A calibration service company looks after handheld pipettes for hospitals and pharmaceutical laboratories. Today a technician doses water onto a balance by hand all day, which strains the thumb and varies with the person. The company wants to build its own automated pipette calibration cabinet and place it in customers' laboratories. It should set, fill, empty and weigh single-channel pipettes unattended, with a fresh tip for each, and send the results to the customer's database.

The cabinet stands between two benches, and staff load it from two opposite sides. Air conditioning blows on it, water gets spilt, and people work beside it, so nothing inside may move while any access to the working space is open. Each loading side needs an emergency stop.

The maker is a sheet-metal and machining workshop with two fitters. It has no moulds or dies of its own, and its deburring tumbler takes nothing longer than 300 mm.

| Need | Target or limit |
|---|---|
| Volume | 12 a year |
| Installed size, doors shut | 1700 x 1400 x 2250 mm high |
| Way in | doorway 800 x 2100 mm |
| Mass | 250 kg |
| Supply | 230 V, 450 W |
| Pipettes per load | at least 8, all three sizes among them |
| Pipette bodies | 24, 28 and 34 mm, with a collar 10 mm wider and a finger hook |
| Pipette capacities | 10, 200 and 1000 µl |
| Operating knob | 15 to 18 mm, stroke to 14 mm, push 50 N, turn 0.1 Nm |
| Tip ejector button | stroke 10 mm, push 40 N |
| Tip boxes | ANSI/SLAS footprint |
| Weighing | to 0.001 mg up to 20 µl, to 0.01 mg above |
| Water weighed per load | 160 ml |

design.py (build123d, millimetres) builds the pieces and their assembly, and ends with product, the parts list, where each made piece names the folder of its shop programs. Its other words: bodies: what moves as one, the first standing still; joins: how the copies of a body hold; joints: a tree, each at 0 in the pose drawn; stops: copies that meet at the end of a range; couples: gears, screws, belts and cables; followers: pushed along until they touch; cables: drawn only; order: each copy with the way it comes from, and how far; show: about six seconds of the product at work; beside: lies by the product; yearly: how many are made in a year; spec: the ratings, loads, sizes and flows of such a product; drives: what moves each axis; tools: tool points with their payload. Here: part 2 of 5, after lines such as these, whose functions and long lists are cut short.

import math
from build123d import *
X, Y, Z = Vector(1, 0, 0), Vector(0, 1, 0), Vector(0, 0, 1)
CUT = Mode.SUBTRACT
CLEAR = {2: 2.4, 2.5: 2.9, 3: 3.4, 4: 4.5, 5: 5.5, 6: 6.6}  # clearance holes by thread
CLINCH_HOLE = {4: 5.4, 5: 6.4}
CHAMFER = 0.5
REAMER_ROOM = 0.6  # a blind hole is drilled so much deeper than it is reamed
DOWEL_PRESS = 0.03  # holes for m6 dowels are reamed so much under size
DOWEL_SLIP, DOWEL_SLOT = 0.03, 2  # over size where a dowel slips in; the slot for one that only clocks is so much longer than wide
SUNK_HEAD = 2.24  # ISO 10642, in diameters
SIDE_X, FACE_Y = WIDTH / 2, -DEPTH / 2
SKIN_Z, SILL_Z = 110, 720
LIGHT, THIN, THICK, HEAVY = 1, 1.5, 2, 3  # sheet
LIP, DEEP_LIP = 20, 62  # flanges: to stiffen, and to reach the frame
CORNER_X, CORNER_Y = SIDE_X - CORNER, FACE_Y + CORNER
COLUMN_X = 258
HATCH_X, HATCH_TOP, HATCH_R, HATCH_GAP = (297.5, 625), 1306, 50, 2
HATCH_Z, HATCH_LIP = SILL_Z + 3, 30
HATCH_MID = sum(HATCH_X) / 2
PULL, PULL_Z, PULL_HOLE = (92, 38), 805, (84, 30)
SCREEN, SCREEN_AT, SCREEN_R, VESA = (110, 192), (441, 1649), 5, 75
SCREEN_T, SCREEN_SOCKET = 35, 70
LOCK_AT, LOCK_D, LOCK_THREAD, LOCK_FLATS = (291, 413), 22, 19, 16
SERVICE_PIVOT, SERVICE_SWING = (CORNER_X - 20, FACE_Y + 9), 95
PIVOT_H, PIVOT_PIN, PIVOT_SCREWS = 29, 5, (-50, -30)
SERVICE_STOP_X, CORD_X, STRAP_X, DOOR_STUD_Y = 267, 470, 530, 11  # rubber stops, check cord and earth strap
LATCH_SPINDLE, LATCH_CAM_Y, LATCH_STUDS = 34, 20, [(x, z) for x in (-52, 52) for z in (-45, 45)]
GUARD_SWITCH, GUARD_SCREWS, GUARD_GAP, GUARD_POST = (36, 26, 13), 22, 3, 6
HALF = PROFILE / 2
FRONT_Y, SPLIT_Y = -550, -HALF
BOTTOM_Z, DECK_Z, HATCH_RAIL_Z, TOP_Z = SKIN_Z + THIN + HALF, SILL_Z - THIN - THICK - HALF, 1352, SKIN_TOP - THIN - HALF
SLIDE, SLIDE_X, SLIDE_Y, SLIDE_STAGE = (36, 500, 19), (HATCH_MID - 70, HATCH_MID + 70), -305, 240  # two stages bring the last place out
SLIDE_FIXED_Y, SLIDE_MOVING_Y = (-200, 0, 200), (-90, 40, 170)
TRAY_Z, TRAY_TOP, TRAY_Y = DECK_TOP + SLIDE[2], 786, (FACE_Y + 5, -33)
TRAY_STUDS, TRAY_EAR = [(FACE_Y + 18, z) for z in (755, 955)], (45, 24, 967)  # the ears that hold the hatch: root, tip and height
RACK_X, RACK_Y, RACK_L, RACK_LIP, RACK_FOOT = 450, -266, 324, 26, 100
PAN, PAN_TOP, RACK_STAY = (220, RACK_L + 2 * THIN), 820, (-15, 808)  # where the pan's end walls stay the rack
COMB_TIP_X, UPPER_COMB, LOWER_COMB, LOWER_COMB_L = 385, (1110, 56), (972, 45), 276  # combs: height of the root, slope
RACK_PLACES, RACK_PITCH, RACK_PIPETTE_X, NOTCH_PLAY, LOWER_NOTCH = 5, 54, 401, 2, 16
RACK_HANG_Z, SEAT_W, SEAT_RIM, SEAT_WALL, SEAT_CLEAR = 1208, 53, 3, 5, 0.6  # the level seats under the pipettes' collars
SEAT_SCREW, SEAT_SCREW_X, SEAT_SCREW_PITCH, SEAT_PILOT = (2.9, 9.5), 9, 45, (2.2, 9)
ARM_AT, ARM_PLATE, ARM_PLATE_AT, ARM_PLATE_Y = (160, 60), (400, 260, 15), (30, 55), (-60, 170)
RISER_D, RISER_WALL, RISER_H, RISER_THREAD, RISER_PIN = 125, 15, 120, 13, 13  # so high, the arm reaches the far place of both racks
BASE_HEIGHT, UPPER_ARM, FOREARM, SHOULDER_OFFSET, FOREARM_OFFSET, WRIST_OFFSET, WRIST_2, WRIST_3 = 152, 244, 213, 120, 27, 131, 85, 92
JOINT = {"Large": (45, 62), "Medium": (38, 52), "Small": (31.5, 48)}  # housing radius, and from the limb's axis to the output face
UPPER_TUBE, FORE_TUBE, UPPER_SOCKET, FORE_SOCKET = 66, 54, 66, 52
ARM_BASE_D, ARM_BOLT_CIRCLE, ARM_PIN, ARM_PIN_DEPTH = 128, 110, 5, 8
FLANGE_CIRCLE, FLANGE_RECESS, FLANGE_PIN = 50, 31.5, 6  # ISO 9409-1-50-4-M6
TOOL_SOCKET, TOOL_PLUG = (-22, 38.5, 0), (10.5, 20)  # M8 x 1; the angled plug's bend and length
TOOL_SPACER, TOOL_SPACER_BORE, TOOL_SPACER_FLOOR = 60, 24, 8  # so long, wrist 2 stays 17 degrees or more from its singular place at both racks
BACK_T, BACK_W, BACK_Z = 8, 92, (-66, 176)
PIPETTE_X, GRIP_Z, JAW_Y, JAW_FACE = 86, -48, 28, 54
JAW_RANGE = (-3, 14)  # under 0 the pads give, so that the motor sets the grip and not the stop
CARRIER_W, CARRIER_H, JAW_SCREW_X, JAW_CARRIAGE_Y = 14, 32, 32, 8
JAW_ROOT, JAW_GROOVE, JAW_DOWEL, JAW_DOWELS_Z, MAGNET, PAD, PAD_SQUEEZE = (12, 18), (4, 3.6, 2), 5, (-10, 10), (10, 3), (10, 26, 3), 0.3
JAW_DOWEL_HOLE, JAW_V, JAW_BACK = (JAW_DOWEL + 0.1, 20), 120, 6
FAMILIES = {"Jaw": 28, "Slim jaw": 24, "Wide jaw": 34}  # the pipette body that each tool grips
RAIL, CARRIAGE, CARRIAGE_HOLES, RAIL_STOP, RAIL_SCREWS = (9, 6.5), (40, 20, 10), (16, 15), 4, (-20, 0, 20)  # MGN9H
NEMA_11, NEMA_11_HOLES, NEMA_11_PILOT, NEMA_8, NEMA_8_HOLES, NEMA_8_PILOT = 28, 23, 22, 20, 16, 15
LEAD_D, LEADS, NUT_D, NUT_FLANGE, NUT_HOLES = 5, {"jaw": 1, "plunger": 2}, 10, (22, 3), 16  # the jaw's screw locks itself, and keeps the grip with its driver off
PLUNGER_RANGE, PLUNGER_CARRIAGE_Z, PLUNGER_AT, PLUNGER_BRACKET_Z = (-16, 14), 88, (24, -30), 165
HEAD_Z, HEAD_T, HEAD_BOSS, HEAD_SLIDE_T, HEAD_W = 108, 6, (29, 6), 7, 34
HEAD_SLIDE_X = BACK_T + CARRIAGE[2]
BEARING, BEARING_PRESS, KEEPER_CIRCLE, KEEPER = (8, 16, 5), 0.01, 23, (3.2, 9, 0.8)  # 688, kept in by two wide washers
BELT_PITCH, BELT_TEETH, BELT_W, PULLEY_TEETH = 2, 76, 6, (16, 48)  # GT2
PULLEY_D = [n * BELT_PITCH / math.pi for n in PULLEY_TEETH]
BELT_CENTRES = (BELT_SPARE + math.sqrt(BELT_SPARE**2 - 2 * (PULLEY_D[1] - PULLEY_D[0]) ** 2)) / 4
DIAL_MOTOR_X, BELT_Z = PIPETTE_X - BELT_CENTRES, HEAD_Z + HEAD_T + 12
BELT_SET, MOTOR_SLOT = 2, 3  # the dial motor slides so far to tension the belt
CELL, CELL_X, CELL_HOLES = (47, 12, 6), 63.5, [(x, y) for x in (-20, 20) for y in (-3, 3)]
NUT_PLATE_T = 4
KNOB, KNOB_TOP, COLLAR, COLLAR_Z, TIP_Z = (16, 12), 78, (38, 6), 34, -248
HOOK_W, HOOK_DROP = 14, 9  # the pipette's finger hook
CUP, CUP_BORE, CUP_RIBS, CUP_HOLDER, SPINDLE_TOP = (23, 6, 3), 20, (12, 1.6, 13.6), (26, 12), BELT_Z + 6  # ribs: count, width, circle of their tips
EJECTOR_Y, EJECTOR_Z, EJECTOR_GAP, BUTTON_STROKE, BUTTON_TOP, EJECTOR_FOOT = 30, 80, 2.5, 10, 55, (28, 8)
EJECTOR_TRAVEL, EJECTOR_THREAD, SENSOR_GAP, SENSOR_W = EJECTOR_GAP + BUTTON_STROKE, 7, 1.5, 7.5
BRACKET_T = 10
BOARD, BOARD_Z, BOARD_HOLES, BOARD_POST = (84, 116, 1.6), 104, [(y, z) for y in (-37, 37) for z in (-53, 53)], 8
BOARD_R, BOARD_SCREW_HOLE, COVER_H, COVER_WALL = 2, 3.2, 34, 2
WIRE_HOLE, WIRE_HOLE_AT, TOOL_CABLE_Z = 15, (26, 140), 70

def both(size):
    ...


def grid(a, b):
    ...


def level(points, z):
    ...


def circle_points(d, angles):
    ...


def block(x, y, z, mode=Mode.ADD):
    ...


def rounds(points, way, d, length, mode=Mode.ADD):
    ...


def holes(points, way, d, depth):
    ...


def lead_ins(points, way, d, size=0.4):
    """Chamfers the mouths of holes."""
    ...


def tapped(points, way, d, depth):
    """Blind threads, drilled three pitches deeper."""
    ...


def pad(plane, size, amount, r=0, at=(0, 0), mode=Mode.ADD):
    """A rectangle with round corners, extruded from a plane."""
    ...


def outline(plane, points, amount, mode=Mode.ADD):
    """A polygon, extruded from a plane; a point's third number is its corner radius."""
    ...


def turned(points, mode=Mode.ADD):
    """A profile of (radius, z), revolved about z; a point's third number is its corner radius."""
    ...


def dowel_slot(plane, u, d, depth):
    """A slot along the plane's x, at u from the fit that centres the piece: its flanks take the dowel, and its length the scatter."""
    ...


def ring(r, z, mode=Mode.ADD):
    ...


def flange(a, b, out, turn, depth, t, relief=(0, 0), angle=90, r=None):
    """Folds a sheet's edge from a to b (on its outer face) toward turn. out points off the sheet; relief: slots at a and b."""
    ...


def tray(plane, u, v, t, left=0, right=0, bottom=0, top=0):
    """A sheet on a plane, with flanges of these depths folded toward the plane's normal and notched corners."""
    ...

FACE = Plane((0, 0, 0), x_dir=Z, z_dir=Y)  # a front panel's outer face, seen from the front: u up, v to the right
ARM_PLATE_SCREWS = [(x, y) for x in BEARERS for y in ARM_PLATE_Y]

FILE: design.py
LATCH_FOLD_Y = -4.5


def make_latch_spindle():
    with BuildPart() as spindle:
        rounds([(0, 4, 0)], Y, 16, 7.9)
        rounds([(0, 4, 0)], Y, 12, LATCH_CAM_Y - 4)
        block(both(8), (LATCH_CAM_Y, LATCH_CAM_Y + 2.8), both(8))
        for z in ((-6.5, -4.1), (4.1, 6.5)):
            block(both(9), (LATCH_FOLD_Y - 4, 4), z)
        rounds([(0, LATCH_FOLD_Y, -6)], Z, 3, 12)
        holes([(0, LATCH_CAM_Y + 2.8, 0)], -Y, 4, 10)
    return spindle.part


def make_latch_handle():
    """Its origin is on the pin about which it folds out."""
    with BuildPart() as handle:
        block((-52, -8), (-2.5, 3), both(12))
        block((-8, 0), (-2.5, 3), both(8))
        ring((0, 3.5), both(8))
        pad(FACE.offset(-2.5), (86, 16), 7, 3, (0, -57))
        holes([(0, 0, -4)], Z, 3.06, 8)
    return handle.part


def make_cam(reach):
    """The tongue of a latch or lock, along x from its square drive."""
    with BuildPart() as cam:
        pad(FACE, (18, reach + 9), 3, 6, (0, (reach - 9) / 2))
        block(both(8.1), (0, 3), both(8.1), CUT)
    return cam.part


def make_guard_switch():
    """Coded magnetic switch: it lies on z = 0, its sensing face toward -y."""
    with BuildPart() as switch:
        pad(Plane.XY, GUARD_SWITCH, GUARD_SWITCH[2], 2, (0, GUARD_SWITCH[1] / 2 - HALF))
        holes([(x, 0, 0) for x in both(GUARD_SCREWS)], Z, CLEAR[5], GUARD_SWITCH[2])
        holes([(x, 0, 4) for x in both(GUARD_SCREWS)], Z, 11, GUARD_SWITCH[2])
    return switch.part


def make_guard_magnet():
    with BuildPart() as magnet:
        pad(Plane.XY, GUARD_SWITCH, GUARD_SWITCH[2], 2)
    return magnet.part


def make_screen():
    """y = 0 is the column's face."""
    with BuildPart() as screen:
        pad(FACE, SCREEN[::-1], THIN + 0.2, SCREEN_R)
        pad(FACE.offset(THIN + 0.2), (SCREEN[1] + 16, SCREEN[0] + 16), SCREEN_T - THIN - 0.2, 4)
        holes([(x, SCREEN_T, z) for x, z in grid(VESA, VESA)], -Y, 4, 10)
        block(both(14), (SCREEN_T - 8, SCREEN_T), (-SCREEN_SOCKET - 4, -SCREEN_SOCKET + 4), CUT)
    return screen.part


# ---------------------------------------------------------------- service door

SERVICE_Z = (SKIN_Z, DECK_Z + PIVOT_H / 2 + 1 + THIN)


def make_service_door():
    x, y = SERVICE_PIVOT[0], SERVICE_PIVOT[1] - FACE_Y
    with BuildPart() as door:
        tray(FACE, SERVICE_Z, (COLUMN_X, CORNER_X - THIN), THIN, LIP, LIP, LIP, 12)
        holes([(x, y, SERVICE_Z[0])], Z, PIVOT_PIN + 0.3, SERVICE_Z[1] - SERVICE_Z[0])
        holes([(u, DOOR_STUD_Y, SERVICE_Z[0]) for u in (CORD_X, STRAP_X)], Z, 4, THIN)
        with BuildSketch(FACE):
            with Locations(LOCK_AT[::-1]):
                Circle(LOCK_THREAD / 2 + 0.2)
                Rectangle(LOCK_FLATS + 0.4, 2 * LOCK_THREAD, mode=Mode.INTERSECT)
        extrude(amount=THIN, mode=CUT)
    return door.part


PIVOT_BACK, PIVOT_T = FRONT_Y - HALF - SERVICE_PIVOT[1], 8


def make_pivot_block():
    """Its origin is on the service door's axis; the door's edge swings in beside its nose and stops on its flank."""
    rail, start = PIVOT_BACK, PIVOT_SCREWS[0] - 9
    with BuildPart() as pivot:
        outline(Plane.XY.offset(-PIVOT_H / 2), [(start, rail), (start, rail - PIVOT_T), (-20, rail - PIVOT_T, 6), (-10, -5.5, 5), (5.5, -5.5, 5), (5.5, 4, 4), (-4.7, 8, 6), (-4.7, rail)], PIVOT_H)
        holes([(0, 0, -PIVOT_H / 2)], Z, PIVOT_PIN - DOWEL_PRESS, PIVOT_H)
        holes([(x, rail, 0) for x in PIVOT_SCREWS], -Y, CLEAR[5], PIVOT_T)
    return pivot.part


SERVICE_STOP, SERVICE_STOP_GRIP = (20, FRONT_Y - HALF - FACE_Y - LIP), 4


def make_door_stop():
    with BuildPart() as stop:
        ring((CLEAR[5] / 2, SERVICE_STOP[0] / 2), (0, SERVICE_STOP[1]))
        holes([(0, 0, SERVICE_STOP_GRIP)], Z, 11, SERVICE_STOP[1])
    return stop.part


LOCK_CAM_Y = LIP + 0.3


def make_lock_barrel():
    with BuildPart() as barrel:
        rounds([(0, 0, 0)], Y, LOCK_THREAD, LOCK_CAM_Y - 0.1)
        block(both(LOCK_D), (0, LOCK_CAM_Y), both(LOCK_FLATS), Mode.INTERSECT)
        rounds([(0, 0, 0)], -Y, LOCK_D, 6)
        holes([(0, -6, 0)], Y, 12.08, LOCK_CAM_Y + 6)
        holes([(0, -6, 0)], Y, 14.2, 2.1)
    return barrel.part


def make_lock_plug():
    with BuildPart() as plug:
        rounds([(0, -6, 0)], Y, 14, 2)
        rounds([(0, -6, 0)], Y, 12, LOCK_CAM_Y + 6)
        block(both(8), (LOCK_CAM_Y, LOCK_CAM_Y + 2.8), both(8))
        block(both(1.5), (-6, 4), both(7), CUT)
        holes([(0, LOCK_CAM_Y + 2.8, 0)], -Y, 4, 10)
    return plug.part


# ---------------------------------------------------------------- drawer and rack

TRAY_X = (HATCH_X[0] + THIN, HATCH_X[1] - THIN)
TRAY_SCREWS = [(x, SLIDE_Y + y) for x in SLIDE_X for y in SLIDE_MOVING_Y]
RACK_Z = TRAY_Z + THICK + THIN
RACK_SPOTS = [RACK_PITCH * (k - (RACK_PLACES - 1) / 2) for k in range(RACK_PLACES)]
SEATS = {"Rack seat": FAMILIES["Jaw"], "Slim rack seat": FAMILIES["Slim jaw"], "Wide rack seat": FAMILIES["Wide jaw"]}  # the pipette body that each takes
RACK_SEATS = ["Wide rack seat", *["Rack seat"] * (RACK_PLACES - 2), "Slim rack seat"]
COMB_LEAN = math.radians(UPPER_COMB[1])
COMB_UP = Vector(math.sin(COMB_LEAN), 0, math.cos(COMB_LEAN))


def comb_z(x):
    """The upper comb's face under a seat, from the pipette's axis and the seat's floor."""
    return UPPER_COMB[0] + (RACK_X - RACK_PIPETTE_X - x) * math.tan(COMB_LEAN) - RACK_HANG_Z


SEAT_SCREWS = [Vector(SEAT_SCREW_X, y, comb_z(SEAT_SCREW_X)) for y in both(SEAT_SCREW_PITCH)]
SEATS_AT = [Vector(RACK_PIPETTE_X - RACK_X, y, RACK_HANG_Z - RACK_Z) for y in RACK_SPOTS]  # on the rack


def make_hatch():
    (left, right), notch = HATCH_X, 2 * THIN + 1
    with BuildPart() as hatch:
        outline(FACE, [(HATCH_Z, left), (HATCH_TOP, left, HATCH_R), (HATCH_TOP, right), (HATCH_Z, right)], THIN)
        flange((left, 0, HATCH_Z), (left, 0, HATCH_TOP - HATCH_R - THICK), -X, Y, HATCH_LIP, THIN, (0, THIN))
        flange((right, 0, HATCH_Z), (right, 0, HATCH_TOP - notch), X, Y, HATCH_LIP, THIN, (0, notch))
        flange((left + HATCH_R + THICK, 0, HATCH_TOP), (right - notch, 0, HATCH_TOP), Z, Y, LIP, THIN, (THIN, notch))
        pad(FACE, PULL_HOLE[::-1], THIN, 1, (PULL_Z, HATCH_MID), CUT)
        holes([(left, y - FACE_Y, z) for y, z in TRAY_STUDS], X, 4, right - left)
    return hatch.part


def make_pull():
    """y = 0 is the hatch's face; a barb on each end wall snaps behind it."""
    w, h = PULL_HOLE[0] - 0.4, PULL_HOLE[1] - 0.4
    with BuildPart() as pull:
        pad(FACE.offset(-2), PULL[::-1], 2, 1.5)
        pad(FACE, (h, w), 18, 1)
        outline(Plane.YZ.offset(2 - w / 2), [(-2, 2 - h / 2), (16, 2 - h / 2 + 10, 5), (16, h / 2 - 1.5), (1, h / 2 - 1.5), (1, h / 2 - 5), (-2, h / 2 - 5)], w - 4, CUT)
        for way in (-1, 1):
            outline(Plane.XY.offset(-5), [(way * w / 2, THIN + 0.05), (way * (w / 2 + 0.7), THIN + 0.05), (way * w / 2, 8)], 10)
    return pull.part


def make_drawer_tray():
    """z = 0 is its underside."""
    high = TRAY_TOP - TRAY_Z
    with BuildPart() as drawer:
        tray(Plane.XY, TRAY_X, TRAY_Y, THICK, high, high, 0, high)
        (root, tip, top), y = TRAY_EAR, TRAY_Y[0]
        for x in (TRAY_X[0], TRAY_X[1] - THICK):
            outline(Plane.YZ.offset(x), [(y, high), (y + root, high), (y + tip, top - TRAY_Z, 4), (y, top - TRAY_Z)], THICK)
        holes([(*at, 0) for at in TRAY_SCREWS], Z, CLEAR[4], THICK)
        for y, z in TRAY_STUDS:
            pad(Plane.YZ.offset(TRAY_X[0]), (2 * (y - TRAY_Y[0]) + 5, CLEAR[4]), TRAY_X[1] - TRAY_X[0], 2, (TRAY_Y[0], z - TRAY_Z), CUT)
    return drawer.part


def make_drip_pan():
    """Its corners are open: it holds a sheet of blotting paper."""
    high = PAN_TOP - TRAY_Z - THICK
    with BuildPart() as pan:
        tray(Plane.XY, both(PAN[0]), both(PAN[1]), THIN, high, high, high, high)
        holes([(x - HATCH_MID, y - RACK_Y, 0) for x, y in TRAY_SCREWS], Z, CLEAR[4], THIN)
        holes([(RACK_X + RACK_STAY[0] - HATCH_MID, -PAN[1] / 2, RACK_STAY[1] - TRAY_Z - THICK)], Y, CLEAR[6], PAN[1])
    return pan.part


def comb(root_z, slope, length, notches, t):
    """Folds a comb toward the arm, and notches it for upright pipettes. notches: (width, the pipette's diameter there)."""
    lean = math.radians(slope)
    reach = (RACK_X - COMB_TIP_X) / math.cos(lean)
    flange((0, -length / 2, root_z), (0, length / 2, root_z), Z, -X, reach, t, angle=90 - slope)
    plane = Plane((0, 0, root_z), x_dir=(-math.cos(lean), 0, math.sin(lean)), z_dir=(-math.sin(lean), 0, -math.cos(lean)))
    for y, (notch, pipette_d) in zip(RACK_SPOTS, notches):
        bottom = (RACK_X - RACK_PIPETTE_X - pipette_d / 2 - 0.3) / math.cos(lean) - t * math.tan(lean)
        pad(plane, (2 * (reach - bottom), notch), t, 5, (reach, plane.y_dir.Y * y), CUT)
    return plane, reach


def make_rack():
    """One folded sheet; its origin is under the middle of its upright's outer face."""
    t, upper, lower = THICK, UPPER_COMB[0] - RACK_Z, LOWER_COMB[0] - RACK_Z
    inner, lip = RACK_L - 4 * t, 4 * t
    with BuildPart() as rack:
        block((-t, 0), both(inner), (0, upper))
        block((-t, 0), both(RACK_L), (lip, upper - 26))
        pad(Plane.YZ.offset(-t), (LOWER_COMB_L + 2 * t, upper - lower - 4), t, 0, (0, (upper + lower) / 2 - 8), CUT)
        block((-t, 0), both(LOWER_COMB_L), (lower - 6, lower))
        flange((-t, -inner / 2, 0), (-t, inner / 2, 0), -Z, X, RACK_FOOT, t)
        comb(lower, LOWER_COMB[1], LOWER_COMB_L, [(LOWER_NOTCH, 12)] * RACK_PLACES, t)
        plane, reach = comb(upper, UPPER_COMB[1], inner, [(SEATS[name] + NOTCH_PLAY, SEATS[name]) for name in RACK_SEATS], t)
        holes([at + screw for at in SEATS_AT for screw in SEAT_SCREWS], -COMB_UP, CLEAR[3], t)
        for way in (-1, 1):
            flange((0, way * RACK_L / 2, lip), (0, way * RACK_L / 2, upper - 26), Y * way, -X, RACK_LIP, t)
            start, tip = (plane.from_local_coords((u, 0)) + Y * way * RACK_L / 2 for u in (8, reach))
            pad(plane, (reach - 8, 2 * t), t, 0, ((reach + 8) / 2, plane.y_dir.Y * way * (RACK_L / 2 - t)))
            flange(start, tip, Y * way, plane.z_dir, RACK_LIP + 4, t)
        holes([(x - RACK_X, y - RACK_Y, 0) for x, y in TRAY_SCREWS if x > RACK_X], Z, CLEAR[4], t)
        holes([(RACK_STAY[0], -RACK_L / 2, RACK_STAY[1] - RACK_Z)], Y, CLINCH_HOLE[5], RACK_L)
    return rack.part


def rack_seat(body_d):
    """A wedge on the sloping comb; its origin is on the pipette's axis, in its level floor.

    The pipette hangs plumb by its collar in the recess, and the slot for its finger hook turns its button toward the ejector."""
    recess, way = body_d + COLLAR[0] - FAMILIES["Jaw"] + SEAT_CLEAR, body_d + NOTCH_PLAY
    front, back = COMB_TIP_X - RACK_PIPETTE_X, recess / 2 + SEAT_WALL
    heel = comb_z(back - 2)
    outline(Plane.XZ.offset(-SEAT_W / 2), [(front, comb_z(front)), (back - 2, heel), (back, heel), (back, SEAT_RIM), (front, SEAT_RIM)], SEAT_W)
    holes([(0, 0, 0)], Z, recess, SEAT_RIM)
    lead_ins([(0, 0, SEAT_RIM)], -Z, recess, 1)
    holes([(0, 0, heel)], Z, way, -heel)
    block((front, 0), both(way), (heel, SEAT_RIM), CUT)
    block((0, back), both(HOOK_W + SEAT_CLEAR), (-HOOK_DROP, SEAT_RIM), CUT)
    holes(SEAT_SCREWS, COMB_UP, *SEAT_PILOT)


def make_rack_seat():
    with BuildPart() as seat:
        rack_seat(SEATS["Rack seat"])
    return seat.part


def make_slim_rack_seat():
    with BuildPart() as seat:
        rack_seat(SEATS["Slim rack seat"])
    return seat.part


def make_wide_rack_seat():
    with BuildPart() as seat:
        rack_seat(SEATS["Wide rack seat"])
    return seat.part


SLIDE_STAGES = ((5, 30), (10, 20))  # the floor and the width of each T-slot
SLIDE_PEG = (6 - SLIDE[1] / 2, 12 - SLIDE[1] / 2)


def slide_way(z, width):
    """The slot in which the next member of a telescopic slide runs; its peg ends the stroke both ways."""
    block(both(width + 0.1), both(SLIDE[1]), (z, z + 4.05), CUT)
    block(both(width - 3.8), both(SLIDE[1]), (z, SLIDE[2]), CUT)
    block(both(4), SLIDE_PEG, (z, z + 1.2))


def slide_foot(z, width, top):
    block(both(width), both(SLIDE[1]), (z + 0.05, z + 4))
    block(both(width - 4), both(SLIDE[1]), (z + 4, top))
    block(both(4.4), (SLIDE_PEG[0], SLIDE_PEG[1] + SLIDE_STAGE), (z, z + 1.4), CUT)


def make_slide_rail():
    with BuildPart() as rail:
        block(both(SLIDE[0]), both(SLIDE[1]), (0, 12))
        slide_way(*SLIDE_STAGES[0])
        holes([(0, y, 0) for y in SLIDE_FIXED_Y], Z, 4, 5)
    return rail.part


def make_slide_middle():
    with BuildPart() as middle:
        slide_foot(*SLIDE_STAGES[0], 16)
        slide_way(*SLIDE_STAGES[1])
    return middle.part


def make_slide_runner():
    with BuildPart() as runner:
        slide_foot(*SLIDE_STAGES[1], SLIDE[2])
        holes([(0, y, SLIDE[2]) for y in SLIDE_MOVING_Y], -Z, 4, 7.4)
    return runner.part


# ---------------------------------------------------------------- arm: bought whole
# One joint in three sizes. z is its axis, from the output toward the cap, and the limb leaves along x at z = 0.
# Its parts are given for the small size, by radius and by depth from the output face, and grow with the housing.


def sized(size, points):
    r, face = JOINT[size]
    across, along = r / JOINT["Small"][0], face / JOINT["Small"][1]
    return [(u * across, w * along - face, *(radius * across for radius in rest)) for u, w, *rest in points]


def joint_ring(size, r, w, mode=Mode.ADD):
    turned(sized(size, [(r[0], w[0]), (r[1], w[0]), (r[1], w[1]), (r[0], w[1])]), mode)


def socket(radius, length, end_d, start=0, wall=0, mode=Mode.ADD):
    """A limb's socket along x: full at the barrel, and drawn in to end_d."""
    a, b, waist = radius - 1 - wall, end_d / 2 - wall, min(radius + 2, length - 3)
    with BuildSketch(Plane.XY) as section:
        with BuildLine():
            Polyline((waist, a), (start, a), (start, 0), (length, 0), (length, b))
            Spline((length, b), (waist, a), tangents=[(-1, 0), (-1, 0)]) if a != b else Line((length, b), (waist, a))
        make_face()
    revolve(section.sketch, Axis.X, mode=mode)


def joint_housing(size, length, end_d, wall=2.5):
    r = JOINT[size][0]
    joint_ring(size, (0, 31.5), (5, 84))
    socket(r, length, end_d)
    socket(r, length, end_d, wall=wall, mode=CUT)
    joint_ring(size, (0, 29), (5, 84), CUT)
    turned(sized(size, [(13, 38), (29.5, 38), (29.5, 41), (26.5, 41), (26.5, 67), (25, 67), (25, 43), (13, 43)]))  # motor seat and front bearing wall
    joint_ring(size, (27, 29.5), (16, 18))


def make_base_housing():
    with BuildPart() as housing:
        joint_housing("Large", SHOULDER_OFFSET - JOINT["Large"][1], 2 * JOINT["Large"][0] - 2)
    return housing.part


def make_shoulder_housing():
    with BuildPart() as housing:
        joint_housing("Large", UPPER_SOCKET, UPPER_TUBE + 5)
    return housing.part


def make_elbow_housing():
    with BuildPart() as housing:
        joint_housing("Medium", FORE_SOCKET, UPPER_TUBE + 5)
    return housing.part


def make_wrist_1_housing():
    with BuildPart() as housing:
        joint_housing("Small", FORE_SOCKET - 6, FORE_TUBE + 5)
    return housing.part


def make_wrist_2_housing():
    with BuildPart() as housing:
        joint_housing("Small", WRIST_OFFSET - FOREARM_OFFSET - JOINT["Small"][1], 2 * JOINT["Small"][0] - 2)
    return housing.part


def make_wrist_3_housing():
    with BuildPart() as housing:
        joint_housing("Small", WRIST_2 - JOINT["Small"][1], 2 * JOINT["Small"][0] - 2)
    return housing.part


def make_joint_cap(size):
    spots = [sized(size, [(25.5, 98)])[0][0] * Vector(*at) for at in circle_points(2, (60, 180, 300))]
    top = sized(size, [(0, 102)])[0][1]
    with BuildPart() as cap:
        turned(sized(size, [(31.5, 84), (31, 101, 7), (0, 102), (0, 100), (29, 99, 5), (29.5, 84)]))
        rounds([at + Z * (top - 8) for at in spots], Z, 7, 5.5)
        holes([at + Z * (top - 3.5) for at in spots], Z, 5.6, 5)
        rounds([at + Z * (top - 3.5) for at in spots], Z, 5, 1.2)  # screw heads
    return cap.part


def make_output_flange(size):
    """With the tube that takes the cables through the joint."""
    with BuildPart() as output:
        turned(sized(size, [(4.6, 0), (29.4, 0), (29.4, 4.6), (19, 4.6), (19, 7), (12, 7), (12, 16), (6, 16), (6, 82), (4.6, 82)]))
    return output.part


def make_flexspline(size):
    with BuildPart() as cup:
        turned(sized(size, [(6, 16), (12, 16), (12, 17), (17.8, 17), (17.8, 36), (17, 36), (17, 18), (6, 18)]))
    return cup.part


def make_brake_star(size):
    (tip, low), (_, high) = sized(size, [(21, 68.5), (21, 70)])
    with BuildPart() as star:
        joint_ring(size, (8.5, 14), (68, 70.5))
        with Locations((0, 0, (low + high) / 2)), PolarLocations(0.78 * tip, 4, 45):
            Box(0.44 * tip, 3, high - low)
    return star.part


def make_brake_solenoid(size):
    (x, low), (_, pin), (_, high) = sized(size, [(19.5, 71), (0, 70.2), (0, 80)])
    with BuildPart() as solenoid:
        block((-x * 1.25, -x * 0.8), both(0.6 * x), (low, high))
        block((-x * 1.27, -x * 1.13), both(10), (sized(size, [(0, 67)])[0][1], low))
        rounds([(-x, 0, pin)], Z, 3, low - pin)
    return solenoid.part


def make_drive_board(size):
    """With its power stage, its plugs, and the reading heads of both encoders."""
    (r, low), (_, head) = sized(size, [(26, 85), (0, 76)])
    with BuildPart() as board:
        ring((0.42 * r, r), (low, low + 1.6))
        block((0.62 * r, r), both(0.7 * r), (low, low + 1.6), CUT)
        block((0, r), both(0.4 * r), (low, low + 1.6), CUT)
        with Locations((0, 0, low + 2.6)), PolarLocations(0.72 * r, 6, 110, 168):
            Box(5, 5, 2)
        for y in (-0.66 * r, 0.66 * r):
            block((0.15 * r, 0.5 * r), (y - 3, y + 3), (low + 1.6, low + 6))
        block(both(7), (0.44 * r, 0.62 * r), (head, low))
        rounds([(*at, sized(size, [(0, 67)])[0][1]) for at in circle_points(1.8 * r, (90, 270))], Z, 3, low - sized(size, [(0, 67)])[0][1])
    return board.part


JOINT_RINGS = {  # radii and depths
    "joint seal": ((29.45, 31.3), (0.3, 5)),
    "output bearing inner ring": ((12, 19.96), (7, 16)),  # crossed rollers
    "output bearing outer ring": ((20, 29), (7, 16)),
    "circular spline": ((17.85, 29), (29, 38)),
    "wave generator": ((8.5, 16.96), (29, 36)),
    "rotor shaft": ((6.5, 8.5), (29, 76)),
    "rotor bearing": ((8.53, 13), (38, 43)),
    "rotor": ((8.5, 15.5), (46, 59)),
    "stator": ((16, 25), (44.5, 60.5)),
    "bearing plate": ((13, 25), (62, 67)),
    "motor encoder disc": ((8.5, 14), (73.5, 75)),
    "output encoder ring": ((6, 10), (79, 82)),
}
REAR_BEARING_SHIFT = 24


def make_joint_ring(size, name):
    with BuildPart() as part:
        joint_ring(size, *JOINT_RINGS[name])
    return part.part


def make_slip_ring_rotor():
    """The last joint turns without end."""
    with BuildPart() as rotor:
        turned(sized("Small", [(0, 76), (4.6, 76), (4.6, 82), (3, 82), (3, 90), (0, 90)]))
    return rotor.part


def make_slip_ring_stator():
    with BuildPart() as stator:
        turned(sized("Small", [(3.03, 82.5), (6, 82.5), (6, 86.6), (12.5, 86.6), (12.5, 88), (6, 88), (6, 92), (0, 92), (0, 90.2), (3.03, 90.2)]))
    return stator.part


def make_arm_base():
    """It is located by a hole and a slot."""
    r, top, foot = JOINT["Large"][0], BASE_HEIGHT - JOINT["Large"][1], ARM_BASE_D / 2
    bolts = [(*at, 0) for at in circle_points(ARM_BOLT_CIRCLE, range(45, 360, 90))]
    with BuildPart() as base:
        turned([(r - 1, 0), (foot, 0), (foot, 14, 6), (r - 1, 56, 60), (r - 1, top), (12, top), (12, top - 6), (r - 6, top - 6), (r - 6, 40), (r - 1, 14)])
        holes(bolts, Z, CLEAR[6], top)
        holes([(x, y, 10) for x, y, _ in bolts], Z, 12, top)
        holes([(-ARM_BOLT_CIRCLE / 2, 0, 0)], Z, ARM_PIN + DOWEL_SLIP, ARM_PIN_DEPTH)
        dowel_slot(Plane.XY, ARM_BOLT_CIRCLE / 2, ARM_PIN, ARM_PIN_DEPTH)
        rounds([(0, r - 2, 22)], Y, 20, 32)  # cable gland
        holes([(0, 30, 22)], Y, 10, 50)
    return base.part


def limb_tube(d, span):
    rounds([(span[0], 0, 0)], X, d, span[1] - span[0])
    holes([(span[0], 0, 0)], X, d - 5, span[1] - span[0])


def make_upper_arm_tube():
    with BuildPart() as tube:
        limb_tube(UPPER_TUBE, (UPPER_SOCKET - 10, UPPER_ARM - FORE_SOCKET + 8))
    return tube.part


def make_forearm_tube():
    with BuildPart() as tube:
        limb_tube(FORE_TUBE, (FORE_SOCKET - 8, FOREARM - FORE_SOCKET + 12))
    return tube.part


def make_forearm_elbow():
    r, top = JOINT["Medium"][0] - 1, SHOULDER_OFFSET - JOINT["Medium"][1] - FOREARM_OFFSET
    with BuildPart() as elbow:
        turned([(0, -r), (r, -r, r - 8), (r, top), (0, top)])
        socket(FORE_TUBE / 2 + 3.5, FORE_SOCKET, FORE_TUBE + 5)
        turned([(0, 3 - r), (r - 3, 3 - r, r - 11), (r - 3, top - 4), (12, top - 4), (12, top), (0, top)], CUT)
        holes([(0, 0, 0)], X, FORE_TUBE, FORE_SOCKET)
    return elbow.part


FLANGE_LENGTH = WRIST_3 - JOINT["Small"][1]
FLANGE_SCREWS = circle_points(FLANGE_CIRCLE, range(45, 360, 90))

def make_tool_flange():
    """In the effector's coordinates. It holds the force and torque sensor and the M8 tool socket."""
    r = JOINT["Small"][0]
    with BuildPart() as tool:
        rounds([(0, 0, 0)], -X, 2 * r, FLANGE_LENGTH)
        chamfer(tool.faces().sort_by(Axis.X)[-1].edges(), 1)
        holes([(-14, 0, 0)], -X, 2 * r - 8, FLANGE_LENGTH - 17)
        holes([(-14, 0, 0)], -X, 14, FLANGE_LENGTH)
        holes([(0, 0, 0)], -X, FLANGE_RECESS, 6)
        holes([(0, y, z) for y, z in FLANGE_SCREWS], -X, 6, 11)
        holes([(0, FLANGE_CIRCLE / 2, 0)], -X, FLANGE_PIN + 0.02, 7)
        rounds([TOOL_SOCKET], -Y, 8, 9)
        holes([TOOL_SOCKET], -Y, 5, 13)
    return tool.part


def make_tool_plug():
    """Its origin is on the socket's end."""
    with BuildPart() as plug:
        rounds([(0, -5, 0)], Y, 10, TOOL_PLUG[0] + 10)
        rounds([(0, TOOL_PLUG[0], 0)], Z, 8, TOOL_PLUG[1])
        holes([(0, -5, 0)], Y, 8, 5.5)
        holes([(0, 0, 0)], Y, 5, TOOL_PLUG[0] + 2.5)
        holes([(0, TOOL_PLUG[0], 0)], Z, 4.4, TOOL_PLUG[1])
    return plug.part


RISER_BOLTS, RISER_PINS = circle_points(ARM_BOLT_CIRCLE, range(45, 360, 90)), [(x, 0) for x in both(ARM_BOLT_CIRCLE)]
ARM_BOLTS = [(ARM_AT[0] + x, ARM_AT[1] + y) for x, y in RISER_BOLTS]


def make_arm_riser():
    with BuildPart() as riser:
        ring((RISER_D / 2 - RISER_WALL, RISER_D / 2), (0, RISER_H))
        tapped(level(RISER_BOLTS, 0), Z, 6, RISER_THREAD)
        tapped(level(RISER_BOLTS, RISER_H), -Z, 6, RISER_THREAD)
        holes(level(RISER_PINS, RISER_H), -Z, ARM_PIN - DOWEL_PRESS, RISER_PIN)
    return riser.part


def make_arm_plate():
    with BuildPart() as plate:
        pad(Plane.XY, ARM_PLATE, ARM_PLATE[2], 12, ARM_PLATE_AT)
        top = ARM_PLATE[2]
        holes([(*at, top) for at in ARM_PLATE_SCREWS], -Z, CLEAR[5], top)
        holes(level(ARM_BOLTS, 0), Z, CLEAR[6], top)
        lead_ins(level(ARM_BOLTS, 0), Z, CLEAR[6], (6 * SUNK_HEAD - CLEAR[6]) / 2)
        pad(Plane.XY, (190, 170), top, 20, (-25, ARM_PLATE_AT[1]), CUT)
    return plate.part


# ---------------------------------------------------------------- effector

FIXED_SCREWS, FIXED_DOWELS = ([(-JAW_Y, GRIP_Z + z) for z in both(pitch)] for pitch in (10, 25))
JAW_RAIL_Y, PLUNGER_RAIL_Z = JAW_CARRIAGE_Y + sum(JAW_RANGE) / 2, PLUNGER_CARRIAGE_Z + sum(PLUNGER_RANGE) / 2
JAW_RAIL_SCREWS = [(JAW_RAIL_Y + y, GRIP_Z) for y in RAIL_SCREWS]
PLUNGER_RAIL_SCREWS = [(0, PLUNGER_RAIL_Z + z) for z in RAIL_SCREWS]
PLUNGER_BRACKET_SCREWS = [(PLUNGER_AT[1] + y, PLUNGER_BRACKET_Z + BRACKET_T / 2) for y in both(12)]
EJECTOR_SCREWS = [(EJECTOR_Y + y, EJECTOR_Z + BRACKET_T / 2) for y in both(14)]
BOARD_SCREWS = [(y, BOARD_Z + z) for y, z in BOARD_HOLES]
SENSOR_OFF = (CARRIAGE[1] + SENSOR_W) / 2 + SENSOR_GAP  # a carriage's end passes each sensor's head within its stroke
HOME_SENSORS = [(-SENSOR_OFF, PLUNGER_CARRIAGE_Z - 4), (JAW_CARRIAGE_Y + 14, GRIP_Z + SENSOR_OFF)]
BACK_SCREWS = {4: FIXED_SCREWS + PLUNGER_BRACKET_SCREWS + EJECTOR_SCREWS, 3: JAW_RAIL_SCREWS + PLUNGER_RAIL_SCREWS}
SPIGOT, DOWEL_DEPTH, PILOT_DEPTH, SEAT_PLAY, M4_DEPTH, M3_DEPTH = 3, 7, 2, 0.1, 9.5, 7
PIN, PIN_DEPTH = 3, 6  # the dowels that bring grip and spindle into line
SPIGOT_D, FLANGE_PIN_DEPTH = FLANGE_RECESS - 0.04, 8
SCREW_WAY, EJECTOR_WAY, BEARING_WAY = 8, 10.5, 13  # clearance for the lead screws, the ejector's nose and the pulley's nose


SPACER_NOSE = [(SPIGOT_D / 2 - CHAMFER, -SPIGOT), (SPIGOT_D / 2, CHAMFER - SPIGOT), (SPIGOT_D / 2, 0), (JOINT["Small"][0], 0)]
SPACER_INSIDE = [(FLANGE_RECESS / 2 + CHAMFER, TOOL_SPACER), (FLANGE_RECESS / 2, TOOL_SPACER - CHAMFER), (FLANGE_RECESS / 2, TOOL_SPACER_FLOOR), (TOOL_SPACER_BORE / 2, TOOL_SPACER_FLOOR)]


def make_tool_spacer():
    """Along z from the tool flange; both ends are ISO 9409-1-50-4-M6."""
    with BuildPart() as spacer:
        turned([(TOOL_SPACER_BORE / 2, -SPIGOT), *SPACER_NOSE, (JOINT["Small"][0], TOOL_SPACER), *SPACER_INSIDE])
        holes(level(FLANGE_SCREWS, 0), Z, CLEAR[6], TOOL_SPACER)
        holes([(FLANGE_CIRCLE / 2, 0, 0)], Z, FLANGE_PIN - DOWEL_PRESS, TOOL_SPACER)  # a dowel at each end
    return spacer.part


def make_back_plate():
    with BuildPart() as plate:
        pad(Plane.YZ, (BACK_W, BACK_Z[1] - BACK_Z[0]), BACK_T, 4, (0, sum(BACK_Z) / 2))
        rounds([(0, 0, 0)], -X, SPIGOT_D, SPIGOT)  # ISO 9409-1-50-4-M6
        holes([(BACK_T, y, z) for y, z in FLANGE_SCREWS], -X, CLEAR[6], BACK_T)
        dowel_slot(Plane.YZ, FLANGE_CIRCLE / 2, FLANGE_PIN, BACK_T)
        holes([(0, y, z) for y, z in FIXED_DOWELS], X, PIN - DOWEL_PRESS, BACK_T)
        for d, spots in BACK_SCREWS.items():
            holes([(0, y, z) for y, z in spots], X, CLEAR[d], BACK_T)
        holes([(0, y, z) for y, z in BOARD_SCREWS + HOME_SENSORS], X, 3, BACK_T)
        holes([(0, *WIRE_HOLE_AT)], X, WIRE_HOLE, BACK_T)
    return plate.part


def make_rail(span):
    """MGN9, tapped from below, with its rubber end stops; along x, standing on z = 0."""
    free = CARRIAGE[0] + span[1] - span[0]
    with BuildPart() as rail:
        block(both(free + 2 * RAIL_STOP), both(RAIL[0]), (0, RAIL[1]))
        for way in (-1, 1):
            block(both(free + 2 * RAIL_STOP), (way * 3.7, way * 5), (3.4, 5), CUT)
            block((way * free / 2, way * (free / 2 + RAIL_STOP)), both(6), (RAIL[1], RAIL[1] + 2.5))
        holes([(x, 0, 0) for x in RAIL_SCREWS], Z, 3, 5.5)
    return rail.part


def make_carriage():
    with BuildPart() as carriage:
        block(both(CARRIAGE[0]), both(CARRIAGE[1]), (2, CARRIAGE[2]))
        block(both(CARRIAGE[0]), both(RAIL[0] + 0.06), (2, RAIL[1] + 0.05), CUT)
        for way in (-1, 1):
            block(both(CARRIAGE[0]), (way * 3.75, way * 5), (3.43, 4.97))
        holes([(x, y, CARRIAGE[2]) for x, y in grid(*CARRIAGE_HOLES)], -Z, 3, 3.5)
    return carriage.part


def stepper(side, length, pilot, pitch, thread, bore):
    """Its mounting face is z = 0, and its shaft leaves along z."""
    with BuildSketch(Plane.XY) as section:
        Rectangle(side, side)
        chamfer(section.vertices(), side / 14)
    extrude(section.sketch, amount=-length)
    rounds([(0, 0, 0)], Z, pilot, 1.5)
    holes([(x, y, 0) for x, y in grid(pitch, pitch)], -Z, thread, 2 * thread)
    holes([(0, 0, 1.5)], -Z, bore + 0.06, length - 2)
    holes([(0, 0, -6)], -Z, 0.55 * side + 0.4, length - 12)


def motor_rotor(length, out):
    rounds([(0, 0, 3.6 - length)], Z, LEAD_D, length - 3.6 + out)
    rounds([(0, 0, -6.05)], -Z, 0.55 * NEMA_11, length - 12.1)


JAW_MOTOR_L, PLUNGER_MOTOR_L, DIAL_MOTOR_L = 51, 63, 44  # the last two with their encoders
JAW_SCREW_L, PLUNGER_SCREW_L, DIAL_SHAFT_L = 88, 82, BELT_Z + 5 - HEAD_Z


def make_stepper(length):
    with BuildPart() as motor:
        stepper(NEMA_11, length, NEMA_11_PILOT, NEMA_11_HOLES, 2.5, LEAD_D)
    return motor.part


def make_stepper_rotor(length, out):
    with BuildPart() as rotor:
        motor_rotor(length, out)
    return rotor.part


def make_lead_nut():
    """Its flange stands on z = 0, and its body reaches below."""
    with BuildPart() as nut:
        ring((LEAD_D / 2 + 0.03, NUT_FLANGE[0] / 2), (0, NUT_FLANGE[1]))
        block(both(NUT_FLANGE[0]), both(13), (0, NUT_FLANGE[1]), Mode.INTERSECT)
        ring((LEAD_D / 2 + 0.03, NUT_D / 2 - 0.03), (-10, 0))
        holes([(x, 0, 0) for x in both(NUT_HOLES)], Z, CLEAR[3], NUT_FLANGE[1])
    return nut.part


def tool_seat(y):
    """Two dowels and a magnet in a carrier's face take the jaw."""
    holes([(JAW_FACE, y, z) for z in JAW_DOWELS_Z], -X, JAW_DOWEL - DOWEL_PRESS, DOWEL_DEPTH)
    holes([(JAW_FACE, y, z) for z in JAW_DOWELS_Z], -X, JAW_DOWEL - 0.2, DOWEL_DEPTH + REAMER_ROOM)
    holes([(JAW_FACE, y, 0)], -X, MAGNET[0] + SEAT_PLAY, MAGNET[1])


def make_fixed_carrier():
    """z = 0 is the middle of the grip. The jaw motor stands on its outer side."""
    inner, outer = -JAW_Y + CARRIER_W / 2, -JAW_Y - CARRIER_W / 2
    with BuildPart() as carrier:
        block((BACK_T, JAW_FACE), (outer, inner), both(CARRIER_H))
        holes([(JAW_SCREW_X, outer, 0)], Y, NEMA_11_PILOT + SEAT_PLAY, PILOT_DEPTH)
        holes([(JAW_SCREW_X, outer, 0)], Y, SCREW_WAY, CARRIER_W)
        holes([(JAW_SCREW_X + x, outer, z) for x, z in grid(NEMA_11_HOLES, NEMA_11_HOLES)], Y, CLEAR[2.5], CARRIER_W)
        tapped([(BACK_T, y, z - GRIP_Z) for y, z in FIXED_SCREWS], X, 4, M4_DEPTH)
        for d, depth in ((PIN + DOWEL_SLIP, PIN_DEPTH + 1), (PIN - 0.2, PIN_DEPTH + 1 + REAMER_ROOM)):
            holes([(BACK_T, y, z - GRIP_Z) for y, z in FIXED_DOWELS], X, d, depth)
        tool_seat(-JAW_Y)
    return carrier.part


CARRIER_FOOT = 5


def make_sliding_carrier():
    inner, outer, low = JAW_Y - CARRIER_W / 2, JAW_Y + CARRIER_W / 2, HEAD_SLIDE_X
    start = JAW_CARRIAGE_Y - CARRIAGE_HOLES[0] / 2 - 4
    with BuildPart() as carrier:
        outline(Plane.XY.offset(-CARRIER_H / 2), [(low, start), (low + CARRIER_FOOT, start), (low + CARRIER_FOOT, inner), (JAW_FACE, inner), (JAW_FACE, outer), (low, outer)], CARRIER_H)
        holes([(low, JAW_CARRIAGE_Y + y, z) for y, z in grid(*CARRIAGE_HOLES)], X, CLEAR[3], CARRIER_FOOT)
        holes([(JAW_SCREW_X, inner, 0)], Y, NUT_D, CARRIER_W)
        holes([(JAW_SCREW_X, inner, z) for z in both(NUT_HOLES)], Y, 3, CARRIER_W)
        tool_seat(JAW_Y)
    return carrier.part


V_LEAN = (180 - JAW_V) / 2


def pad_face(body_d):
    """How far the pads' backs lie from the pipette's axis."""
    return body_d / 2 - PAD_SQUEEZE + PAD[2]


def jaw(body_d):
    """Its origin is the middle of its root face; the pipette stands at -y, and touches each pad in its middle. Turned over, it is the other jaw."""
    lean = math.radians(V_LEAN)
    axis, apex = PIPETTE_X - JAW_FACE, pad_face(body_d) / math.cos(lean) - JAW_Y
    flank = pad_face(body_d) * math.tan(lean) + PAD[0] / 2 + 1
    wing, mouth, root, back = flank * math.cos(lean), apex - flank * math.sin(lean), JAW_ROOT[1] / 2, apex + JAW_BACK
    points = [(0, -root), (JAW_ROOT[0], -root), (axis - wing - 2, mouth), (axis - wing, mouth), (axis, apex), (axis + wing, mouth), (axis + wing + 4, mouth), (axis + wing + 4, mouth + 5), (axis + 4, back, 6), (JAW_ROOT[0], root), (0, root)]
    outline(Plane.XY.offset(-CARRIER_H / 2), points, CARRIER_H)
    for way in (-1, 1):
        block((JAW_GROOVE[0], JAW_GROOVE[0] + JAW_GROOVE[1]), (way * (root - JAW_GROOVE[2]), way * root), both(CARRIER_H), CUT)
    holes([(0, 0, z) for z in JAW_DOWELS_Z], X, *JAW_DOWEL_HOLE)
    lead_ins([(0, 0, z) for z in JAW_DOWELS_Z], X, JAW_DOWEL_HOLE[0], 0.6)
    holes([(0, 0, 0)], X, MAGNET[0] + 0.3, MAGNET[1])


def make_jaw():
    with BuildPart() as tool:
        jaw(FAMILIES["Jaw"])
    return tool.part


def make_slim_jaw():
    with BuildPart() as tool:
        jaw(FAMILIES["Slim jaw"])
    return tool.part


def make_wide_jaw():
    with BuildPart() as tool:
        jaw(FAMILIES["Wide jaw"])
    return tool.part


def make_jaw_pad():
    with BuildPart() as rubber:
        pad(Plane.XY, PAD, PAD[2], 1)
    return rubber.part


def motor_bracket(x, y, width, reach, pilot, pitch, thread, screws):
    """A bar that stands out from the back plate with a motor on top; z = 0 is its underside."""
    outline(Plane.XY, [(BACK_T, y - width / 2), (reach, y - width / 2, 2), (reach, y + width / 2, 2), (BACK_T, y + width / 2)], BRACKET_T)
    holes([(x, y, BRACKET_T)], -Z, pilot + SEAT_PLAY, PILOT_DEPTH)
    holes([(x + u, y + v, 0) for u, v in grid(pitch, pitch)], Z, CLEAR[thread], BRACKET_T)
    tapped([(BACK_T, v, BRACKET_T / 2) for v, _ in screws], X, 4, M4_DEPTH)


def make_plunger_bracket():
    with BuildPart() as bracket:
        motor_bracket(*PLUNGER_AT, NEMA_11 + 4, PLUNGER_AT[0] + 16, NEMA_11_PILOT, NEMA_11_HOLES, 2.5, PLUNGER_BRACKET_SCREWS)
        holes([(*PLUNGER_AT, 0)], Z, SCREW_WAY, BRACKET_T)
    return bracket.part


def make_ejector_bracket():
    with BuildPart() as bracket:
        motor_bracket(PIPETTE_X, EJECTOR_Y, NEMA_8 + 2, PIPETTE_X + 11, NEMA_8_PILOT, NEMA_8_HOLES, 2, EJECTOR_SCREWS)
        holes([(PIPETTE_X, EJECTOR_Y, 0)], Z, EJECTOR_WAY, BRACKET_T)
    return bracket.part


EJECTOR_FACE, EJECTOR_NOSE = EJECTOR_Z + BRACKET_T, 16
EJECTOR_SHOULDER = EJECTOR_FACE - BUTTON_TOP - EJECTOR_GAP - EJECTOR_FOOT[1]


def make_ejector_motor():
    """Captive linear stepper: the rod slides in its nose."""
    with BuildPart() as motor:
        with BuildSketch(Plane.XY):
            Rectangle(NEMA_8, NEMA_8)
        extrude(amount=-28)
        rounds([(0, 0, 0)], Z, NEMA_8_PILOT, 1.5)
        rounds([(0, 0, 0)], Z, 10, EJECTOR_NOSE)
        holes([(x, y, 0) for x, y in grid(NEMA_8_HOLES, NEMA_8_HOLES)], -Z, 2, 3.5)
        holes([(0, 0, EJECTOR_NOSE)], -Z, 6.06, EJECTOR_NOSE)
        holes([(0, 0, 0)], -Z, 8.2, EJECTOR_TRAVEL + 4)
    return motor.part


def make_ejector_rod():
    with BuildPart() as rod:
        rounds([(0, 0, -EJECTOR_TRAVEL - 4)], Z, 8, 4)
        rounds([(0, 0, -EJECTOR_TRAVEL)], Z, 6, EJECTOR_TRAVEL + EJECTOR_SHOULDER)
        rounds([(0, 0, EJECTOR_SHOULDER)], Z, 3, EJECTOR_THREAD)
    return rod.part


FOOT_CONE = [(5, EJECTOR_FOOT[1]), (EJECTOR_FOOT[0] / 2, 3)]


def make_ejector_foot():
    """Oversized, so that it finds the button of any pipette."""
    r, high = EJECTOR_FOOT[0] / 2, EJECTOR_FOOT[1]
    with BuildPart() as foot:
        turned([(0, high), *FOOT_CONE, (r, CHAMFER), (r - CHAMFER, 0), (0, 0)])
        holes([(0, 0, high)], -Z, 3, high)
    return foot.part


HEAD_SCREWS, HEAD_DOWELS, BELT_GUARD_SCREWS = ([(HEAD_SLIDE_X + HEAD_SLIDE_T / 2, y) for y in both(pitch)] for pitch in (7, 18, 27))
KEEPER_SCREWS = [(PIPETTE_X + x, 0) for x in both(KEEPER_CIRCLE)]
DIAL_MOTOR_SCREWS = [(DIAL_MOTOR_X + x, y) for x, y in grid(NEMA_11_HOLES, NEMA_11_HOLES)]
CELL_ON_HEAD = [(CELL_X + x, PLUNGER_AT[1] + y) for x, y in CELL_HOLES if x > 0]
CELL_ON_NUT = [(CELL_X + x, PLUNGER_AT[1] + y) for x, y in CELL_HOLES if x < 0]
HEAD_TOP, BEARING_Z = HEAD_Z + HEAD_T, HEAD_Z - HEAD_BOSS[1]
SET_SCREW_Z = HEAD_TOP + 4.5


def make_head_slide():
    """Stands on the plunger carriage and carries the head plate."""
    with BuildPart() as slide:
        block((HEAD_SLIDE_X, HEAD_SLIDE_X + HEAD_SLIDE_T), both(CARRIAGE[1] + 4), (PLUNGER_CARRIAGE_Z - CARRIAGE_HOLES[0] / 2 - 4, HEAD_Z))
        holes([(HEAD_SLIDE_X, y, PLUNGER_CARRIAGE_Z + z) for z, y in grid(*CARRIAGE_HOLES)], X, CLEAR[3], HEAD_SLIDE_T)
        tapped([(*at, HEAD_Z) for at in HEAD_SCREWS], -Z, 3, M3_DEPTH)
        holes(level(HEAD_DOWELS, HEAD_Z), -Z, PIN - DOWEL_PRESS, PIN_DEPTH)
    return slide.part


def make_head_plate():
    """Carries the dial's motor and spindle, and hangs on the load cell by its lug."""
    w, nose, lug = HEAD_W / 2, PIPETTE_X + HEAD_W / 2, (CELL_X + 14, CELL_X + 27, PLUNGER_AT[1] - 8)
    with BuildPart() as plate:
        outline(Plane.XY.offset(HEAD_Z), [(HEAD_SLIDE_X, w, 2), (HEAD_SLIDE_X, -w, 2), (lug[0], -w, 4), (lug[0], lug[2], 2), (lug[1], lug[2], 2), (lug[1], -w - 3, 6), (nose, -6, 10), (nose, w, 14)], HEAD_T)
        rounds([(PIPETTE_X, 0, BEARING_Z)], Z, HEAD_BOSS[0], HEAD_BOSS[1])
        holes([(PIPETTE_X, 0, BEARING_Z)], Z, BEARING[1] - BEARING_PRESS, 2 * BEARING[2])
        holes([(PIPETTE_X, 0, HEAD_TOP)], -Z, BEARING_WAY, HEAD_T)
        lead_ins([(PIPETTE_X, 0, BEARING_Z)], Z, BEARING[1] - BEARING_PRESS, 0.3)
        tapped(level(KEEPER_SCREWS, BEARING_Z), Z, 3, M3_DEPTH)
        holes([(DIAL_MOTOR_X, 0, HEAD_Z)], Z, NEMA_11_PILOT + BELT_SET, HEAD_T)
        with BuildSketch(Plane.XY.offset(HEAD_Z)):
            with Locations(DIAL_MOTOR_SCREWS):
                SlotCenterToCenter(BELT_SET, MOTOR_SLOT)
        extrude(amount=HEAD_T, mode=CUT)
        holes(level(BELT_GUARD_SCREWS, HEAD_Z), Z, 3, HEAD_T)
        holes(level(HEAD_DOWELS, HEAD_Z), Z, PIN + DOWEL_SLIP, HEAD_T)
        holes([(*at, HEAD_Z) for at in HEAD_SCREWS + CELL_ON_HEAD], Z, CLEAR[3], HEAD_T)
    return plate.part


def make_load_cell():
    with BuildPart() as cell:
        block(both(CELL[0]), both(CELL[1]), (0, CELL[2]))
        pad(Plane.XZ.offset(-CELL[1] / 2), (22, 4), CELL[1], 1.9, (0, CELL[2] / 2), CUT)
        holes([(*at, 0) for at in CELL_HOLES], Z, 3, CELL[2])
    return cell.part


def make_nut_plate():
    """Ties the plunger's lead nut to the free end of the load cell."""
    x, y = PLUNGER_AT
    with BuildPart() as plate:
        outline(Plane.XY, [(x - 13, y - 8, 2), (CELL_ON_NUT[0][0] + 5, y - 8, 2), (CELL_ON_NUT[0][0] + 5, y + 8, 2), (x - 13, y + 8, 2)], NUT_PLATE_T)
        holes([(x, y, 0)], Z, NUT_D, NUT_PLATE_T)
        holes([(x + u, y, 0) for u in both(NUT_HOLES)], Z, 3, NUT_PLATE_T)
        holes([(*at, 0) for at in CELL_ON_NUT], Z, CLEAR[3], NUT_PLATE_T)
    return plate.part


CUP_TOP = KNOB_TOP + CUP[2]
HOLDER_Z = CUP_TOP - 7
SPINDLE_NECK, SPINDLE_FLAT, SPINDLE_FLAT_W = 10.5, 0.5, 6
SHAFT_R, CUP_SEAT_R, HOLDER_TOP = BEARING[0] / 2, (CUP[0] + SEAT_PLAY) / 2, HOLDER_Z + CUP_HOLDER[1]
SPINDLE_OUTSIDE = [(SHAFT_R - CHAMFER, SPINDLE_TOP), (SHAFT_R, SPINDLE_TOP - CHAMFER), (SHAFT_R, BEARING_Z), (SPINDLE_NECK / 2, BEARING_Z), (SPINDLE_NECK / 2, HOLDER_TOP + 1), (CUP_HOLDER[0] / 2, HOLDER_TOP - 2)]
SPINDLE_INSIDE = [(CUP_SEAT_R + CHAMFER, HOLDER_Z), (CUP_SEAT_R, HOLDER_Z + CHAMFER), (CUP_SEAT_R, CUP_TOP)]


def make_spindle():
    with BuildPart() as spindle:
        turned([(0, SPINDLE_TOP), *SPINDLE_OUTSIDE, (CUP_HOLDER[0] / 2, HOLDER_Z), *SPINDLE_INSIDE, (0, CUP_TOP)])
        block((SHAFT_R - SPINDLE_FLAT, SHAFT_R), both(BEARING[0]), [SET_SCREW_Z + z for z in both(SPINDLE_FLAT_W)], CUT)
    return spindle.part


def make_bearing_ring(bore, outside):
    with BuildPart() as part:
        ring((bore / 2, outside / 2), (0, BEARING[2]))
        chamfer(part.edges().filter_by(GeomType.CIRCLE), 0.25)
    return part.part


def make_soft_cup():
    """Its deep ribs lead in and grip knobs of 15 to 18; it is pushed home at the foot of the plunger's stroke."""
    r, (count, width, tips) = CUP_BORE / 2, CUP_RIBS
    with BuildPart() as cup:
        turned([(0, 0), (r, 0), (r, -CUP[1]), (CUP[0] / 2, -CUP[1]), (CUP[0] / 2, CUP[2]), (0, CUP[2])])
        for turn in range(0, 360, 360 // count):
            outline(Plane.XZ.rotated((0, 0, turn)).offset(-width / 2), [(tips / 2, 0), (tips / 2, 2.5 - CUP[1]), (r - 0.5, -CUP[1]), (r + 0.5, -CUP[1]), (r + 0.5, 0)], width)
    return cup.part


def pulley(d, bore, hub):
    """GT2, drawn at its pitch circle less a quarter of the belt's thickness; z is the effector's."""
    r, low, high = d / 2 - 0.25, BELT_Z - BELT_W / 2 - 0.5, BELT_Z + BELT_W / 2 + 0.5
    turned([(bore / 2, HEAD_TOP + 1), (hub / 2, HEAD_TOP + 1), (hub / 2, low - 1), (r + 2, low - 1), (r + 2, low), (r, low), (r, high), (r + 2, high), (r + 2, high + 1), (bore / 2, high + 1)])
    holes([(0, 0, SET_SCREW_Z)], X, 3, hub)


def make_motor_pulley():
    with BuildPart() as wheel:
        pulley(PULLEY_D[0], LEAD_D + 0.02, 13)
    return wheel.part


def make_clutch_pulley():
    """Its hub slips before the pipette's end stops take harm, and its nose bears on the upper inner ring."""
    with BuildPart() as wheel:
        pulley(PULLEY_D[1], BEARING[0] + 0.02, 18)
        ring((BEARING[0] / 2 + 0.01, SPINDLE_NECK / 2), (BEARING_Z + 2 * BEARING[2], HEAD_TOP + 1))
    return wheel.part


def make_belt():
    with BuildPart() as belt:
        for grow, mode in ((0.75, Mode.ADD), (-0.25, CUT)):
            small, large = (d / 2 + grow for d in PULLEY_D)
            lean = math.asin((large - small) / BELT_CENTRES)
            u, v = -math.sin(lean), math.cos(lean)
            with BuildSketch():
                with BuildLine():
                    a = ThreePointArc((large * u, large * v), (large, 0), (large * u, -large * v))
                    b = ThreePointArc((small * u - BELT_CENTRES, -small * v), (-small - BELT_CENTRES, 0), (small * u - BELT_CENTRES, small * v))
                    Line(a @ 1, b @ 0)
                    Line(b @ 1, a @ 0)
                make_face()
            extrude(amount=BELT_W / 2, both=True, mode=mode)
    return belt.part


GUARD_X, GUARD_W, GUARD_H, GUARD_WALL, GUARD_FOOT = (27, PIPETTE_X + 18), 36, SPINDLE_TOP + 1.5 - HEAD_TOP, 1.5, 2


def make_belt_guard():
    """z = 0 is the head plate's top."""
    with BuildPart() as guard:
        for x, y in BELT_GUARD_SCREWS:
            pad(Plane.XY, (12, 7), GUARD_FOOT, 2, (x + 2, y))
        for grow, mode in ((GUARD_WALL, Mode.ADD), (0, CUT)):
            rear, nose, w = GUARD_X[0] - grow, GUARD_X[1] + grow, GUARD_W / 2 + grow
            outline(Plane.XY, [(rear, -w, 3 + grow), (nose, -w, 17 + grow), (nose, w, 17 + grow), (rear, w, 3 + grow)], GUARD_H + grow, mode)
        holes(level(BELT_GUARD_SCREWS, 0), Z, CLEAR[3], GUARD_FOOT)
    return guard.part


def make_dial_rotor():
    with BuildPart() as rotor:
        motor_rotor(DIAL_MOTOR_L, DIAL_SHAFT_L)
        block((LEAD_D / 2 - SPINDLE_FLAT, LEAD_D), both(LEAD_D), (7, DIAL_SHAFT_L), CUT)
    return rotor.part


def make_home_sensor():
    with BuildPart() as sensor:
        block((-14, 5), both(SENSOR_W), (0, 8))
        holes([(0, 0, 0)], Z, CLEAR[3], 8)
    return sensor.part


BOARD_WIRE_HOLE = (-WIRE_HOLE_AT[0], WIRE_HOLE_AT[1] - BOARD_Z)


def make_effector_board():
    with BuildPart() as board:
        pad(Plane.XY, BOARD, BOARD[2], BOARD_R)
        holes([(*at, 0) for at in BOARD_HOLES], Z, BOARD_SCREW_HOLE, BOARD[2])
        holes([(*BOARD_WIRE_HOLE, 0)], Z, WIRE_HOLE, BOARD[2])
    return board.part


COVER_SEAT = 3


def make_board_cover():
    """z = 0 is the back plate; its bosses clamp the board."""
    w, h, board = BOARD[0] + 4, BOARD[1] + 2, BOARD_POST + BOARD[2]
    with BuildPart() as cover:
        pad(Plane.XY.offset(0.3), (w + 2 * COVER_WALL, h + 2 * COVER_WALL), COVER_H - 0.3, 4)
        fillet(cover.faces().sort_by(Axis.Z)[-1].edges(), 3)
        pad(Plane.XY, (w, h), COVER_H - COVER_WALL, 2, mode=CUT)
        rounds([(*at, board) for at in BOARD_HOLES], Z, 9, COVER_H - board - 1)
        holes([(*at, board) for at in BOARD_HOLES], Z, CLEAR[3], COVER_SEAT)
        holes([(*at, board + COVER_SEAT) for at in BOARD_HOLES], Z, 6.4, COVER_H)
        pad(Plane.YZ.offset(-w / 2), (8, 54), -COVER_WALL, 3, (TOOL_CABLE_Z - BOARD_Z, 0), CUT)  # way for the tool cable
        for y in (-30, -20, -10, 0, 10, 20, 30):
            pad(Plane.XY.offset(COVER_H), (50, 3), -COVER_WALL, 1.4, (0, y), CUT)
    return cover.part


# ---------------------------------------------------------------- pipettes, by the effector's z

STROKE, SHAFT_D, CONE_Z, TIP_RIM = -PLUNGER_RANGE[0], 12, -178, 7
COLLAR_TOP, BUTTON_ROD_Y = COLLAR_Z + COLLAR[1], 9
